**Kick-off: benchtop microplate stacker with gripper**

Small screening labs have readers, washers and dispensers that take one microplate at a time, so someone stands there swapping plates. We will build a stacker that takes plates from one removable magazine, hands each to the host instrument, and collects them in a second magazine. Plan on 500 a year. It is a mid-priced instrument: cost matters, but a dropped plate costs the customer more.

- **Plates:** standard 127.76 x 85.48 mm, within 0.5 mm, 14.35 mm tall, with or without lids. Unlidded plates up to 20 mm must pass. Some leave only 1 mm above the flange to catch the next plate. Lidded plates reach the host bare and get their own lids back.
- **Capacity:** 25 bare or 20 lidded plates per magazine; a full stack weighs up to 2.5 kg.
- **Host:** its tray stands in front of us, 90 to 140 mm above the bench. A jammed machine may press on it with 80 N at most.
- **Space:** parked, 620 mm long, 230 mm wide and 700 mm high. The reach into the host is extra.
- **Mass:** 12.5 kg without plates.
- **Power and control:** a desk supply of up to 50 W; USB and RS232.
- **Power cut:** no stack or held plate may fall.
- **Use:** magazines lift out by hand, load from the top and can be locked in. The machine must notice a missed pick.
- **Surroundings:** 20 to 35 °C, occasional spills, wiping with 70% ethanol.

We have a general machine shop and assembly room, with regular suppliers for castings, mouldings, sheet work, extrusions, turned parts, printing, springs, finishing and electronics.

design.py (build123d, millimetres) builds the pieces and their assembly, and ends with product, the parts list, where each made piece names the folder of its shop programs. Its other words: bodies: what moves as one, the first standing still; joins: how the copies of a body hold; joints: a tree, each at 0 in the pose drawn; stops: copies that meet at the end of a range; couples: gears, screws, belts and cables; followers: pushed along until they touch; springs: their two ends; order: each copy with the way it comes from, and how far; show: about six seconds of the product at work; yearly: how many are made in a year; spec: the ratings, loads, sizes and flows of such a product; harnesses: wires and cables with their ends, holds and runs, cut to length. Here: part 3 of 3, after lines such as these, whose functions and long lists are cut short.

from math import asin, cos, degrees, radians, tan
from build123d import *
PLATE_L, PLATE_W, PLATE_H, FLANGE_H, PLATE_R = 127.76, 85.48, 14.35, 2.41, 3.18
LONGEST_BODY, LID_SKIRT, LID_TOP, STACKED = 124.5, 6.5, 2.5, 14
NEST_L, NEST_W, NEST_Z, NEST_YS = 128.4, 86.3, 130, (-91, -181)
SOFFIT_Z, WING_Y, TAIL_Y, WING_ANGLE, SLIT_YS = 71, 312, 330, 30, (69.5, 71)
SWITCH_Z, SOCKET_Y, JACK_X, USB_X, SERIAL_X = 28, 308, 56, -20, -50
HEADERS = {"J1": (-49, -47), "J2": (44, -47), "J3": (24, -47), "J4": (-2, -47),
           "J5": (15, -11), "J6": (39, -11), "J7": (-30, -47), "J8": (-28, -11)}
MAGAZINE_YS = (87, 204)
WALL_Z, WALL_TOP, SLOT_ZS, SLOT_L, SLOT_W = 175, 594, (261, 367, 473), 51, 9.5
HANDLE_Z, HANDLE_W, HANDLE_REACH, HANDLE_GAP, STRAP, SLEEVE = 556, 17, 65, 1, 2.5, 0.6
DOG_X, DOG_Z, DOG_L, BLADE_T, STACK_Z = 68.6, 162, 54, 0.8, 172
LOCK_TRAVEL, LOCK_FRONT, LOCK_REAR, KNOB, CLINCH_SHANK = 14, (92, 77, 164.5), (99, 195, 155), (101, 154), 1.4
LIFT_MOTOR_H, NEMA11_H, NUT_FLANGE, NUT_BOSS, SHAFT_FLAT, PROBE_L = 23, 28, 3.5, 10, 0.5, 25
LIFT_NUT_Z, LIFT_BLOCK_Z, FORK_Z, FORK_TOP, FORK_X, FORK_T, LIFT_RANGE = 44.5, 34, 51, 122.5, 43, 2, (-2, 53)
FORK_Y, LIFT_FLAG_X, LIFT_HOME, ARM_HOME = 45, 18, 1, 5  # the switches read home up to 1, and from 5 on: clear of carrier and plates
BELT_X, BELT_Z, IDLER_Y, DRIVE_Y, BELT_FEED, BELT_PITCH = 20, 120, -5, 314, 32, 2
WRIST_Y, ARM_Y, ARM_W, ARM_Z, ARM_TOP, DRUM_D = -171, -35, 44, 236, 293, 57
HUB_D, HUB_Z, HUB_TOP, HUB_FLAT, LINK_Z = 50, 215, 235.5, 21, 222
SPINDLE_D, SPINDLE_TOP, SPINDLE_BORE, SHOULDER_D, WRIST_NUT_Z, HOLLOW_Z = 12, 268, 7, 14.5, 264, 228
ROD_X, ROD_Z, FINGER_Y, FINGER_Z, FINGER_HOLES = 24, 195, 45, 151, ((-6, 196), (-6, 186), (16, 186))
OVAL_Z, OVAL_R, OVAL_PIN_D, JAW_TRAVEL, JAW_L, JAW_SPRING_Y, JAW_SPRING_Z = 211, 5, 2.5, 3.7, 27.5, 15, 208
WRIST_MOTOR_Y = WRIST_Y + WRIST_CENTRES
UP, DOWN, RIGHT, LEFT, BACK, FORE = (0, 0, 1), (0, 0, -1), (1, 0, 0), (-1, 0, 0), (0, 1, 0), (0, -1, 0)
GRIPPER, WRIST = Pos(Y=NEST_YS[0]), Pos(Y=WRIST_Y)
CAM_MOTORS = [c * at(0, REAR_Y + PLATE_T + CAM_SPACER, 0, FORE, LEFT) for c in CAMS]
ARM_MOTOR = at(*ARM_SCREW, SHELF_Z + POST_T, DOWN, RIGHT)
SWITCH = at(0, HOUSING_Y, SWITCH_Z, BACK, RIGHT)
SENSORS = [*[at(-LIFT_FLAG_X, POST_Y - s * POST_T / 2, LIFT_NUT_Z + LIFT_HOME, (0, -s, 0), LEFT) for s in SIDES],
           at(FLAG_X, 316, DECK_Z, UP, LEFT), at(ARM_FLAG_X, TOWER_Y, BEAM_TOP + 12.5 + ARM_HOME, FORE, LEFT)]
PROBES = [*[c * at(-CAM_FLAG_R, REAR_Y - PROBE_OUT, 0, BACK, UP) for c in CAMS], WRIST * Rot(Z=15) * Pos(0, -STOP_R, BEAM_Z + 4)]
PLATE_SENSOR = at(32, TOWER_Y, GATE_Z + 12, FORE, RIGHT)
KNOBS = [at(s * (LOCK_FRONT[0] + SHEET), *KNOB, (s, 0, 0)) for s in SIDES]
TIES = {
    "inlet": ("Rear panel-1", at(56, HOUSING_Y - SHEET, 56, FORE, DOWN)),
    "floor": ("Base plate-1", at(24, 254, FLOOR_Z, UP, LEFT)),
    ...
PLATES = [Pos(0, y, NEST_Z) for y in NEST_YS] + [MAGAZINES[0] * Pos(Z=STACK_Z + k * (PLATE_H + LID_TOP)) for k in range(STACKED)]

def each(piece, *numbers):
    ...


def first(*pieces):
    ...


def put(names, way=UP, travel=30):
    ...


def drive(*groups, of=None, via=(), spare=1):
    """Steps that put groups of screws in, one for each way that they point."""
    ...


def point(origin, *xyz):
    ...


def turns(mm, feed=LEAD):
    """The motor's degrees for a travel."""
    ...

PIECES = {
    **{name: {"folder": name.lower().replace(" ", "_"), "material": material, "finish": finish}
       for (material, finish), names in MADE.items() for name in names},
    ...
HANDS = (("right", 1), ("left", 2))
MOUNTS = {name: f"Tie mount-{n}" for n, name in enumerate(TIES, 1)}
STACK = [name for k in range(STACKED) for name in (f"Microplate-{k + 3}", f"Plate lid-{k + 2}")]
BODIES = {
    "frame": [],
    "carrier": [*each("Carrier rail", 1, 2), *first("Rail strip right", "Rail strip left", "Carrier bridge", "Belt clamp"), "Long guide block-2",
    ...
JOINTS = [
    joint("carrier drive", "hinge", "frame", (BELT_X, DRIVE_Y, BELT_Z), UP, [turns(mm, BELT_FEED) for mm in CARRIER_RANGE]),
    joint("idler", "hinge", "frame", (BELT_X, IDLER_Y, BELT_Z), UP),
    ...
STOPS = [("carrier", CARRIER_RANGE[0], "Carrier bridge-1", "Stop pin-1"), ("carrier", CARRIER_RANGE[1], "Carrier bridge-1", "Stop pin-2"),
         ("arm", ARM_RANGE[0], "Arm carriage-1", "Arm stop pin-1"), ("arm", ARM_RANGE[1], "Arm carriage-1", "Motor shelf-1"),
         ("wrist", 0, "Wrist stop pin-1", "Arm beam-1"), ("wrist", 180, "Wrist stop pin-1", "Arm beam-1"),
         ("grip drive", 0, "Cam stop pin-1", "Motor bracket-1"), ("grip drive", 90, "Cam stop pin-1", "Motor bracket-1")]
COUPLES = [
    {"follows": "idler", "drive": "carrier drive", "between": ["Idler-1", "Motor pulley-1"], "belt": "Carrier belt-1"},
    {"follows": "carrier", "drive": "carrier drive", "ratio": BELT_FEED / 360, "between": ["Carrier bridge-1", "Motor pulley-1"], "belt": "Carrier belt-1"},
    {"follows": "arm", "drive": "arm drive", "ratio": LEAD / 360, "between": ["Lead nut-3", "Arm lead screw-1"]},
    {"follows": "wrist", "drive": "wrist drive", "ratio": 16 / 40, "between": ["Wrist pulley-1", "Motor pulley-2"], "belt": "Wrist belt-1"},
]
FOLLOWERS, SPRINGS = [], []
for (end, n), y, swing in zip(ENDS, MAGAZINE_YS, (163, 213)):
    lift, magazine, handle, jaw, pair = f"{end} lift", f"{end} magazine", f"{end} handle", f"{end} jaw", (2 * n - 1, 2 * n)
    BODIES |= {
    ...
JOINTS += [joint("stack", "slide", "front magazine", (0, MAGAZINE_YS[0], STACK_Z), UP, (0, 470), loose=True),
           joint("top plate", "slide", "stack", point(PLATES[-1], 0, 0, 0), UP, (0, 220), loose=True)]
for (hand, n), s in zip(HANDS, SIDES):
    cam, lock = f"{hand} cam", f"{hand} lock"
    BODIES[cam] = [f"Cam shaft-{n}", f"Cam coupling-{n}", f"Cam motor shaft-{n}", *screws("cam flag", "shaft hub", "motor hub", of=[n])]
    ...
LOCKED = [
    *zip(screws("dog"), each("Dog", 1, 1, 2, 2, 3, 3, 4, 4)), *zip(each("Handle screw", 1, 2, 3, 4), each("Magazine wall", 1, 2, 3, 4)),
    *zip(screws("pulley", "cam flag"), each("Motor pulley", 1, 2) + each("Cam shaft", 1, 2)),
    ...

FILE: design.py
JOINS = [
    *[[MOUNTS[name], host, "glue"] for name, (host, _) in TIES.items()],
    *[[screw, host, "glue"] for screw, host in LOCKED],
    *[[f"Dog pin-{k + 1}", f"Magazine foot-{k // 4 + 1}", "press"] for k in range(8)],
    *[[f"Handle sleeve-{k + 1}", f"Handle-{k // 2 + 1}", "press"] for k in range(4)],  # shrunk on with heat
    *[[f"{piece}-{n}", host, "press"] for n in (1, 2) for piece, host in (
        ("Stop pin", "Spine-1"), ("Guide rod", "Gripper body-1"), ("Bearing outer ring", "Arm beam-1"), ("Hole plug", "Rear cover-1"))],
    *[[pin, "Rear bulkhead-1", "press"] for pin in each("Stop pin", 3, 4, 5, 6)],
    *[[f"Clinch nut-{n}", f"Lock slide {hand}-1", "press"] for hand, n in HANDS],  # the sheet flows into their knurl
    ["Wrist stop pin-1", "Wrist hub-1", "press"], ["Hole plug-3", "Wrist hub-1", "press"], ["Arm stop pin-1", "Front bulkhead-1", "press"],
    ["Cam stop pin-1", "Gripper cam-1", "press"],
    ["Spindle grommet-1", "Wrist hub-1", "press"], ["Link grommet-1", "Gripper body-1", "press"],  # ribs of plugs and bushes
    ["Power switch-1", "Rear panel-1", "snap"],
    *[[upper, lower, "rests"] for pile in (STACK[:-2], STACK[-2:]) for lower, upper in zip(pile, pile[1:])],
]


def aside(name, start, *steps):
    return {"group": name, "steps": [put(start), *steps]}


def lift_steps(n):
    return [put(f"Guide block-{n}", UP, 95), put(f"Lead nut-{n}", UP, 70), put(f"Lift carriage-{n}", UP, 90),
            *drive("lift block", of=[n]), put(f"Lift fork-{n}", UP, 60), *drive("lift nut", "fork", of=[n])]


def lock_steps(hand, n, way):
    pair = (2 * n - 1, 2 * n)
    return [aside(f"{hand} lock", f"Lock slide {hand}-1", put(f"Clinch nut-{n}", (-way[0], 0, 0), 5), put(f"Lock knob-{n}", way)),
            put(f"@{hand} lock", way), put(each("Wave washer", *pair), way), put(each("Lock screw", *pair), way)]


def magazine_steps(end, n):
    steps = []
    flanks = ((2 * n - 1, RIGHT, (BACK, FORE)), (2 * n, LEFT, (FORE, BACK)))
    for k, way, ends in flanks:
        steps += [put(f"Dog-{k}", DOWN), put(f"Dog pin-{2 * k - 1}", ends[0], 35), put(f"Dog pin-{2 * k}", ends[1], 35),
                  put(f"Dog spring-{k}", way), put(f"Magazine wall-{k}"), *drive("stud", "dog", "wall", of=[k]), put(f"Handle washer-{k}", way)]
    steps += [put(f"Cross bar-{n}", FORE), *drive("cross bar", of=[n]), put(f"Handle-{n}", UP, 50),
              {"put": each("Handle sleeve", 2 * n - 1, 2 * n), "in_place": "threaded"}, *[put(f"Handle screw-{k}", way) for k, way, _ in flanks]]
    return [aside(f"{end} magazine", f"Magazine foot-{n}", *steps), put(f"@{end} magazine", UP, 460)]


ORDER = [
    {"put": ["Base plate-1"]}, put(each("Rubber foot", 1, 2, 3, 4), DOWN), put(["Post-1", MOUNTS["floor"]]), *drive("post"),
    put(["Lift guide-1", "Home sensor-1"], FORE), put(["Lift guide-2", "Home sensor-2"], BACK), *drive("lift rails", "lift sensors"),
    *[put([f"Lift motor-{n}", f"Lift lead screw-{n}"]) for n in (1, 2)], *drive("lift motors"), *lift_steps(1), *lift_steps(2),
    put("Side plate-1", RIGHT), put("Side plate-2", LEFT), *drive("sides"),
    *[put(MOUNTS[name], tuple(Plane(place).z_dir), 5) for name, (host, place) in TIES.items() if host.startswith("Side")],
    aside("rear bulkhead", "Rear bulkhead-1", put(each("Stop pin", 3, 4, 5, 6), FORE)), put("@rear bulkhead", BACK), *drive("rear bulkhead"),
    put(each("Magazine seat", 1, 2, 3, 4)), *drive("seat"), put(each("Cam shaft", 1, 2), BACK, 260), *drive("cam flag"),
    put(each("Cam coupling", 1, 2) + each("Cam motor spacer", 1, 2, 3, 4), BACK),
    *[put([f"Cam motor-{n}", f"Cam motor shaft-{n}"], BACK) for n in (1, 2)], *drive("cam motor", "shaft hub", "motor hub"),
    put(each("Proximity sensor", 1, 2), BACK, 60), put(each("Sensor nut", 1, 2), BACK, 60),
    put("Front bulkhead-1", FORE), *drive("front bulkhead"),
    aside("spine", "Spine-1", put([*each("Stop pin", 1, 2), "Carrier guide-1", "Home sensor-3"]),
          put(["Belt motor-1", "Belt motor shaft-1"], DOWN), *drive("carrier guide", "carrier sensor", "carrier motor"),
          put("Motor pulley-1"), *drive("pulley", of=[1])),
    put("@spine", BACK, 300), *drive("spine"), *drive("sills", of=[1], via=[(0, -40, 0)]), *drive("sills", of=[2], via=[(0, 20, 0)]),
    put("Idler washer-1"), put(first("Idler", "Idler inner ring")), *drive("idler"), put("Idler washer-2", DOWN), put("Idler nut-1", DOWN),
    put("Long guide block-2", FORE, 50), {"put": ["Carrier belt-1"], "in_place": "wound"},  # looped on before the idler is tightened
    put("Belt clamp-1", UP, 12), {"put": ["Carrier bridge-1"], "path": [(0, 0, 12), (0, -50, 0)]}, *drive("bridge", "belt clamp"),
    put(each("Carrier rail", 1, 2), FORE), put(first("Rail strip right", "Rail strip left"), UP, 15), *drive("rails", "ears", "strips"),
    aside("rear panel", "Rear panel-1", put(["Power switch-1", "Rocker-1"], BACK), put(first("Power jack", "USB socket", "Serial socket")),
          put(["Jack nut-1", *each("Jack post", 1, 2)], DOWN), *drive("usb")),
    put("@rear panel", BACK, 60), *drive("panel foot", "panel top"),
    put(each("Board spacer", 1, 2, 3, 4, 5), BACK), put("Control board-1", BACK), *drive("board"),
    put(["Arm guide-1", "Arm stop pin-1", "Home sensor-4", "Plate sensor-1"], FORE), *drive("arm guide", "arm sensor", "plate sensor"),
    put("Long guide block-1", UP, 60), put("Arm carriage-1", FORE), put("Lead nut-3", DOWN), *drive("arm block", "arm nut"),
    aside("arm drive", "Motor shelf-1", put(["Arm motor-1", "Arm lead screw-1"], UP, 135), *drive("arm motor")),
    put("@arm drive", UP, 135), *drive("shelf"),
    aside("front jaw", "Jaw-1", put("Jaw spring-1", FORE)), aside("rear jaw", "Jaw-2", put("Jaw spring-2", BACK)),
    aside("grip cam", "Gripper cam-1", put("Cam stop pin-1", LEFT)),
    aside("grip drive", "Motor bracket-1", put(["Gripper motor-1", "Gripper motor shaft-1"], RIGHT), put("@grip cam", LEFT),
          *drive("grip motor", "grip cam")),
    aside("gripper", "Wrist hub-1", put("Wrist stop pin-1"), put("Wrist link-1", BACK), put("Gripper body-1", BACK), *drive("link"),
          {"put": ["Link grommet-1"], "path": [(0, 32, 0), (50, 0, 0)]}, put("Spindle grommet-1"),
          {"put": ["@front jaw"], "path": [(0, 8.5, 0), (70, 0, 0)]}, {"put": ["@rear jaw"], "path": [(0, -8.5, 0), (70, 0, 0)]},
          put(each("Guide rod", 1, 2), BACK, 90), put("@grip drive", RIGHT, 70), *drive("bracket"),
          put(MOUNTS["gripper"], RIGHT), put(first("Front finger", "Rear finger"), DOWN), *drive("finger")),
    aside("wrist drive", ["Belt motor-2", "Belt motor shaft-2"], put("Motor pulley-2", DOWN), *drive("pulley", of=[2])),
    aside("arm", "Arm beam-1", put(["Bearing outer ring-1", "Bearing inner ring-1"], DOWN), put(["Bearing spacer-1", "Proximity sensor-3"]),
          put(["Bearing outer ring-2", "Bearing inner ring-2"]), put([*each("Motor spacer", 1, 2, 3, 4), *each("Cover post", 1, 2, 3), "Sensor nut-3"]),
          put("Wrist pulley-1"), put("@wrist drive"), {"put": ["Wrist belt-1"], "in_place": "wound"},  # both pulleys go into its loop
          *drive("wrist motor"), put("@gripper", DOWN, 40), put("Wrist nut-1"), *drive("wrist pulley")),
    put("@arm", FORE, 40), *drive("beam", via=[(0, 0, -70), (0, -20, 0), (120, 0, 0)]),
    *[put(MOUNTS[name], tuple(Plane(place).z_dir), 5) for name, (host, place) in TIES.items() if not host.startswith(("Base", "Side", "Gripper"))],
    put("Housing-1", DOWN, 160), put("Housing side-1", RIGHT), *drive("housing", "housing side"),
    put("Hole plug-3", DOWN, 6), put("Gripper cover-1", RIGHT), put("Gripper cover-2", LEFT), *drive("box covers"),
    {"put": ["Front cover-1"], "path": [(0, -2, 0), (0, 0, 250)]}, *drive("front cover"), put("Arm cover-1", UP, 60), *drive("arm cover"),
    put("Rear cover-1", BACK, 70), *drive("rear cover"), put(each("Hole plug", 1, 2)),
    put(first("Front lock block right", "Rear lock block right"), RIGHT), put(first("Front lock block left", "Rear lock block left"), LEFT),
    *drive("front blocks"), *drive("rear blocks", via=[(0, 0, 240)], spare=10), *lock_steps("right", 1, RIGHT), *lock_steps("left", 2, LEFT),
    *magazine_steps("rear", 2), *magazine_steps("front", 1),
    *[put(name, UP, WALL_TOP - STACK_Z) for name in STACK],
    *[{"put": [name], "path": [(0, 0, rise), (140, 0, 0)]} for name, rise in (("Microplate-1", 3), ("Microplate-2", 3), ("Plate lid-1", 8))],
]


def unit(copy, place, out, row, by="lead", pitch=1.2):
    return {"on": copy, "by": by, "at": place, "out": out, "row": row, "pitch": pitch}


def coils(motor, header, pin=1, size="AWG26"):
    colours = {"A1": "black", "A2": "green", "B1": "red", "B2": "blue"}
    return [[f"{motor}_{coil}", f"{header}.{pin + k}", f"{motor}.{k + 1}", f"{size} {colours[coil]}", 0.5] for k, coil in enumerate(colours)]


def sensor(name, header, pin, supply="+3V3", size="AWG28"):
    colours = {supply: "orange", name: "white", "GND": "grey"}
    return [[net, f"{header}.{pin + k}", f"{name}.{k + 1}", f"{size} {colours[net]}", 0.02] for k, net in enumerate(colours)]


def homed(motor, header, pin=1, supply="+3V3"):
    return coils(motor, header, pin) + sensor(f"{motor}_HOME", header, pin + 4, supply)


def home_leads(n):
    return unit(f"Home sensor-{n}", point(SENSORS[n - 1], 6.5, 0, 6), LEFT, tuple(Plane(SENSORS[n - 1]).y_dir))


def probe_leads(n):
    return unit(f"Proximity sensor-{n}", point(PROBES[n - 1], 0, 0, PROBE_L), tuple(Plane(PROBES[n - 1]).z_dir), RIGHT)


def harness(name, ends, runs, wires):
    stops = [stop for run in runs for stop in run if isinstance(stop, str)]
    return {"name": name, "after": MOUNTS["motor"], "runs": runs, "wires": wires,
            "ends": ends | {ref: {"board": "Control board-1", "ref": ref, "keyed": "labelled"} for ref in HEADERS if ref in stops},
            "holds": {tie: {"tie": MOUNTS[tie], "at": point(place, 0, 0, 5.4), "along": tuple(Plane(place).x_dir)}
                      for tie, (_, place) in TIES.items() if tie in stops}}


HARNESSES = [
    harness("Power",
            {"jack": unit("Power jack-1", (JACK_X, SOCKET_Y, SOFFIT_Z + 13), UP, RIGHT, "solder", 4),
             "switch": unit("Power switch-1", point(SWITCH, 0, 0, -12), FORE, RIGHT, "spade 4.8", 7)},
            [["J1", 100, (50, 300, 176), (54, 319, 138), "power tail", 32, (58, 313, 97), "jack"],
             ["power tail", 80, (66, 304, 90), (60, 284, 78), "inlet", 70, (48, 264, 26), "floor", 32, "switch"]],
            [["INLET", "jack.1", "switch.1", "AWG22 red", 1.7], ["VIN", "switch.2", "J1.1", "AWG22 red", 1.7],
             ["GND", "jack.2", "J1.2", "AWG22 black", 1.7]]),
    harness("Host",
            {"usb": unit("USB socket-1", (USB_X, SOCKET_Y, SOFFIT_Z + 14), UP, RIGHT),
             "serial": unit("Serial socket-1", (SERIAL_X, SOCKET_Y, SOFFIT_Z + 9.5), UP, RIGHT, "solder", 2.8)},
            [["J2", 100, (-48, 300, 176), (-54, 319, 138), "host tail", 70, (-50, 318, 90), (-30, 312, 99), "usb"], ["host tail", 36, "serial"]],
            [[net, f"J2.{pin}", to, f"AWG28 {colour}", 0.02] for pin, (net, to, colour) in enumerate((
                ("VBUS", "usb.1", "red"), ("USB_DM", "usb.2", "white"), ("USB_DP", "usb.3", "green"), ("GND", "usb.4", "black"),
                ("TXD", "serial.2", "yellow"), ("RXD", "serial.3", "violet"), ("GND", "serial.5", "black")), 1)]),
    harness("Drives",
            {**{f"LIFT{n}": unit(f"Lift motor-{n}", (-21, y, 28), LEFT, BACK) for n, y in enumerate(MAGAZINE_YS, 1)},
             "CARRIER": unit("Belt motor-1", (BELT_X - 14, DRIVE_Y + 6, 88), LEFT, BACK),
             "LIFT1_HOME": home_leads(1), "LIFT2_HOME": home_leads(2), "CARRIER_HOME": home_leads(3)},
            [["J3", 105, (-27, 298, 176), (-40, 318, 138), "drive tail", 145, (-36, 302, 90), (-48, 266, 50), "left rear", 65, "left front", 110, "LIFT1"],
             ["J5", 142, (-20, 299, 208), (-31, 302, 172), (-41, 319, 138), "drive tail", 65, (-20, 322, 88), "CARRIER"],
             ["J6", 134, (-38, 299, 208), (-37, 302, 172), (-43, 319, 138), "drive tail"], ["CARRIER_HOME", 37, (-38, 318, 127), "drive tail"],
             ["left rear", 65, "LIFT2"], ["left front", 70, "LIFT1_HOME"], ["left front", 60, "LIFT2_HOME"]],
            homed("CARRIER", "J3") + homed("LIFT1", "J5") + homed("LIFT2", "J6")),
    harness("Cams",
            {"CAM_R": unit("Cam motor-1", point(CAM_MOTORS[0], 10, 0, -15.5), LEFT, BACK, "solder", 2), "CAM_R_HOME": probe_leads(1),
             "CAM_L": unit("Cam motor-2", point(CAM_MOTORS[1], 10, 0, -15.5), RIGHT, BACK, "solder", 2), "CAM_L_HOME": probe_leads(2)},
            [run for cam, s in (("CAM_R", 1), ("CAM_L", -1))
             for run in (["J4", 95, (s * 25, 300, 160), cam], ["J4", 95, (s * 25, 295, 160), (s * 50, 298, 152), f"{cam}_HOME"])],
            homed("CAM_R", "J4", 1, "+24V") + homed("CAM_L", "J4", 8, "+24V")),
    harness("Arm",
            {"ARM": unit("Arm motor-1", point(ARM_MOTOR, 21, 0, -16), RIGHT, BACK), "ARM_HOME": home_leads(4),
             "PLATE": unit("Plate sensor-1", point(PLATE_SENSOR, 0, 6, 3.5), UP, RIGHT),
             "WRIST": unit("Belt motor-2", (0, WRIST_MOTOR_Y + 14, 280), BACK, RIGHT), "WRIST_HOME": probe_leads(3),
             "GRIP": unit("Gripper motor-1", point(GRIPPER, 24, -10, OVAL_Z), FORE, RIGHT, "solder", 2)},
            [["J7", 103, (32, 298, 176), (41, 318, 138), "arm tail", 50, "soffit", 125, (52, 258, 62), "right rear", 130, "right front",
              125, (54, 30, 38), (56, 12, 62), "under gate", 61, "over gate", 116, (64, 12, 196), "right tower", 85, "top", 55, "ARM"],
             ["top", 115, (-52, 12, 326), "left tower", 45, "ARM_HOME"],
             ["J8", 140, (32, 299, 208), (38, 302, 172), (44, 319, 138), "arm tail"], ["over gate", 70, (52, 12, 190), "PLATE"],
             ["motor", 105, (-12, -128, 284), (-10, -172, 286), "WRIST_HOME"],
             ["over gate", 85, "loop", 125, (34, 5, 312), "carriage", 56, (14, -19, 254), "beam", 55, (0, -64, 260), "WRIST"],
             ["beam", 96, (0, -62, 257), (16.5, -84, 270), (16.5, -112, 276), "motor"], ["gripper", 28, "GRIP"],
             {"via": ["motor", 177, (-9, -130, 279), (0, -163, 278), (0, WRIST_Y, SPINDLE_TOP), (0, WRIST_Y, HOLLOW_Z),
                      (0, WRIST_Y + 8, LINK_Z), (0, -122, LINK_Z), "gripper"], "cover": "braid"}],
            homed("ARM", "J7") + sensor("PLATE", "J7", 8) + coils("WRIST", "J8", 1, "AWG28 silicone") + coils("GRIP", "J8", 5, "AWG28 silicone")
            + sensor("WRIST_HOME", "J8", 9, "+24V", "AWG28 silicone")),
]


def act(name, moved, grip, place, curve, by=(), hold="Base plate-1"):
    return {"act": name, "joint": moved, "from": curve[0][0], "to": curve[-1][0], "grip": grip, "at": place, "hold": hold,
            "by": list(by), "curve": curve, "source": "worked"}

SPEC = {
    "size": [207, 558, WALL_TOP], "grams": 11300, "volts": 24, "watts": 40, "range_c": [18, 40], "meets": ["water", "ethanol"],
    "wetted": ["Microplate-1"],
    "mates": [["Carrier rail-1", "SBS nest"], ["Microplate-1", "SBS plate"], ["Microplate-1", "wells 384"], ["Plate lid-1", "SBS lid"]],
    "work": [{"drive": "front lift drive", "by": "motor", "out": "front lift", "travel": 55, "newtons": 50, "rated": 130},
             # The board holds the arm's motor to 0.15 A, so that it presses down with 60 N at most
             {"drive": "arm drive", "by": "motor", "out": "arm", "travel": 83, "newtons": 2, "rated": 40},
             # To stack a lidded plate, the dogs open under the load
             *[{"drive": f"{hand} cam", "by": "motor", "out": f"rear {hand} dog", "travel": 16, "newtons": 240, "rated": 200} for hand, _ in HANDS],
             {"drive": "carrier drive", "by": "motor", "out": "carrier", "travel": 297, "newtons": 2, "rated": 50}],
    "loads": [{"on": "Lift fork-1", "newtons": 50, "way": DOWN}],
    "acts": [
        act("load a plate", "top plate", STACK[-2], point(PLATES[-1], 0, -PLATE_W / 2, 1), [[220, -0.7], [0, -0.7]]),
        act("raise the handle", "front handle", "Handle-1", (0, MAGAZINE_YS[0] - HANDLE_REACH, HANDLE_Z), [[0, 0.2], [90, 0.02]]),
        act("lift", "front magazine", "Handle-1", (0, MAGAZINE_YS[0] - HANDLE_REACH, HANDLE_Z), [[0, 25], [15, 25]]),
        act("slide the lock", "left lock", "Lock knob-2", point(KNOBS[1], 0, 0, 7), [[0, 10], [1, 8], [LOCK_TRAVEL, 8]],
            [[washer, "Lock slide left-1"] for washer in each("Wave washer", 3, 4)]),
        act("key press", "rocker", "Rocker-1", point(SWITCH, 6, 0, 4.8), [[0, 1], [8, 4], [12, 0.5], [20, 0.5]], ["Power switch-1"]),
        act("take a plate off the carrier", "waiting plate", "Microplate-2", (0, NEST_YS[1] - 40.7, NEST_Z + 8), [[0, 0.54], [15, 0.54]]),
        act("plate lid", "lid", "Plate lid-1", (63.5, NEST_YS[0], NEST_Z + PLATE_H), [[0, 0.18], [15, 0.18]], hold="Microplate-1"),
        act("raise the rear handle", "rear handle", "Handle-2", (0, MAGAZINE_YS[1] - HANDLE_REACH, HANDLE_Z), [[0, 0.2], [90, 0.02]]),
    ],
}

PICK = FINGER_Z - NEST_Z + 1  # the fingers reach 1 below the plate
MEETS = STACK_Z - NEST_Z - PLATE_H - LID_TOP  # a plate's rise from its nest until its lid takes the stack
PARTS = MEETS + LID_TOP + LID_SKIRT  # and until the lid's skirt is level with the dogs


def lifted(rise, **more):
    return {"front lift drive": turns(NEST_Z - FORK_TOP + rise), "plate": rise, **more}


def cams(angle, **more):
    return {"left cam": angle, "right cam": angle, **more}


product = {
    "name": "Microplate stacker with gripper",
    "yearly": 500,
    "pieces": PIECES,
    "bodies": BODIES,
    "joins": JOINS,
    "joints": JOINTS,
    "stops": [{"joint": name, "at": value, "between": pair} for name, value, *pair in STOPS],
    "couples": COUPLES,
    "followers": FOLLOWERS,
    "springs": SPRINGS,
    "order": ORDER,
    "harnesses": HARNESSES,
    "spec": SPEC,
    "show": [
        {"move": {"arm drive": turns(-PICK), "left lock": LOCK_TRAVEL, "right lock": LOCK_TRAVEL}, "seconds": 0.5},
        {"move": {"grip drive": 66}, "seconds": 0.2},
        {"move": {"arm drive": 0, "plate": PICK}, "seconds": 0.5},
        {"move": {"arm drive": turns(-PICK), "plate": 0}, "seconds": 0.5},
        {"move": {"grip drive": 0}, "seconds": 0.2},
        {"move": {"arm drive": turns(ARM_HOME)}, "seconds": 0.4},
        {"move": {"carrier drive": turns(MAGAZINE_YS[0] - NEST_YS[0], BELT_FEED), "wrist drive": 450}, "seconds": 1.2},
        {"move": lifted(0), "seconds": 0.2},
        {"move": lifted(MEETS - 1), "seconds": 0.5},
        {"move": cams(25, stack=1.6), "seconds": 0.2},
        {"move": cams(90), "seconds": 0.2},
        {"move": lifted(MEETS, stack=0), "seconds": 0.2},
        {"move": lifted(PARTS + 2.5, stack=PARTS + 2.5 - MEETS), "seconds": 0.4},
        {"move": cams(0), "seconds": 0.3},
        {"move": lifted(PARTS, stack=PARTS - MEETS), "seconds": 0.2},
        {"move": lifted(0, lid=PARTS) | {"arm drive": turns(-70)}, "seconds": 0.9},
    ],
}
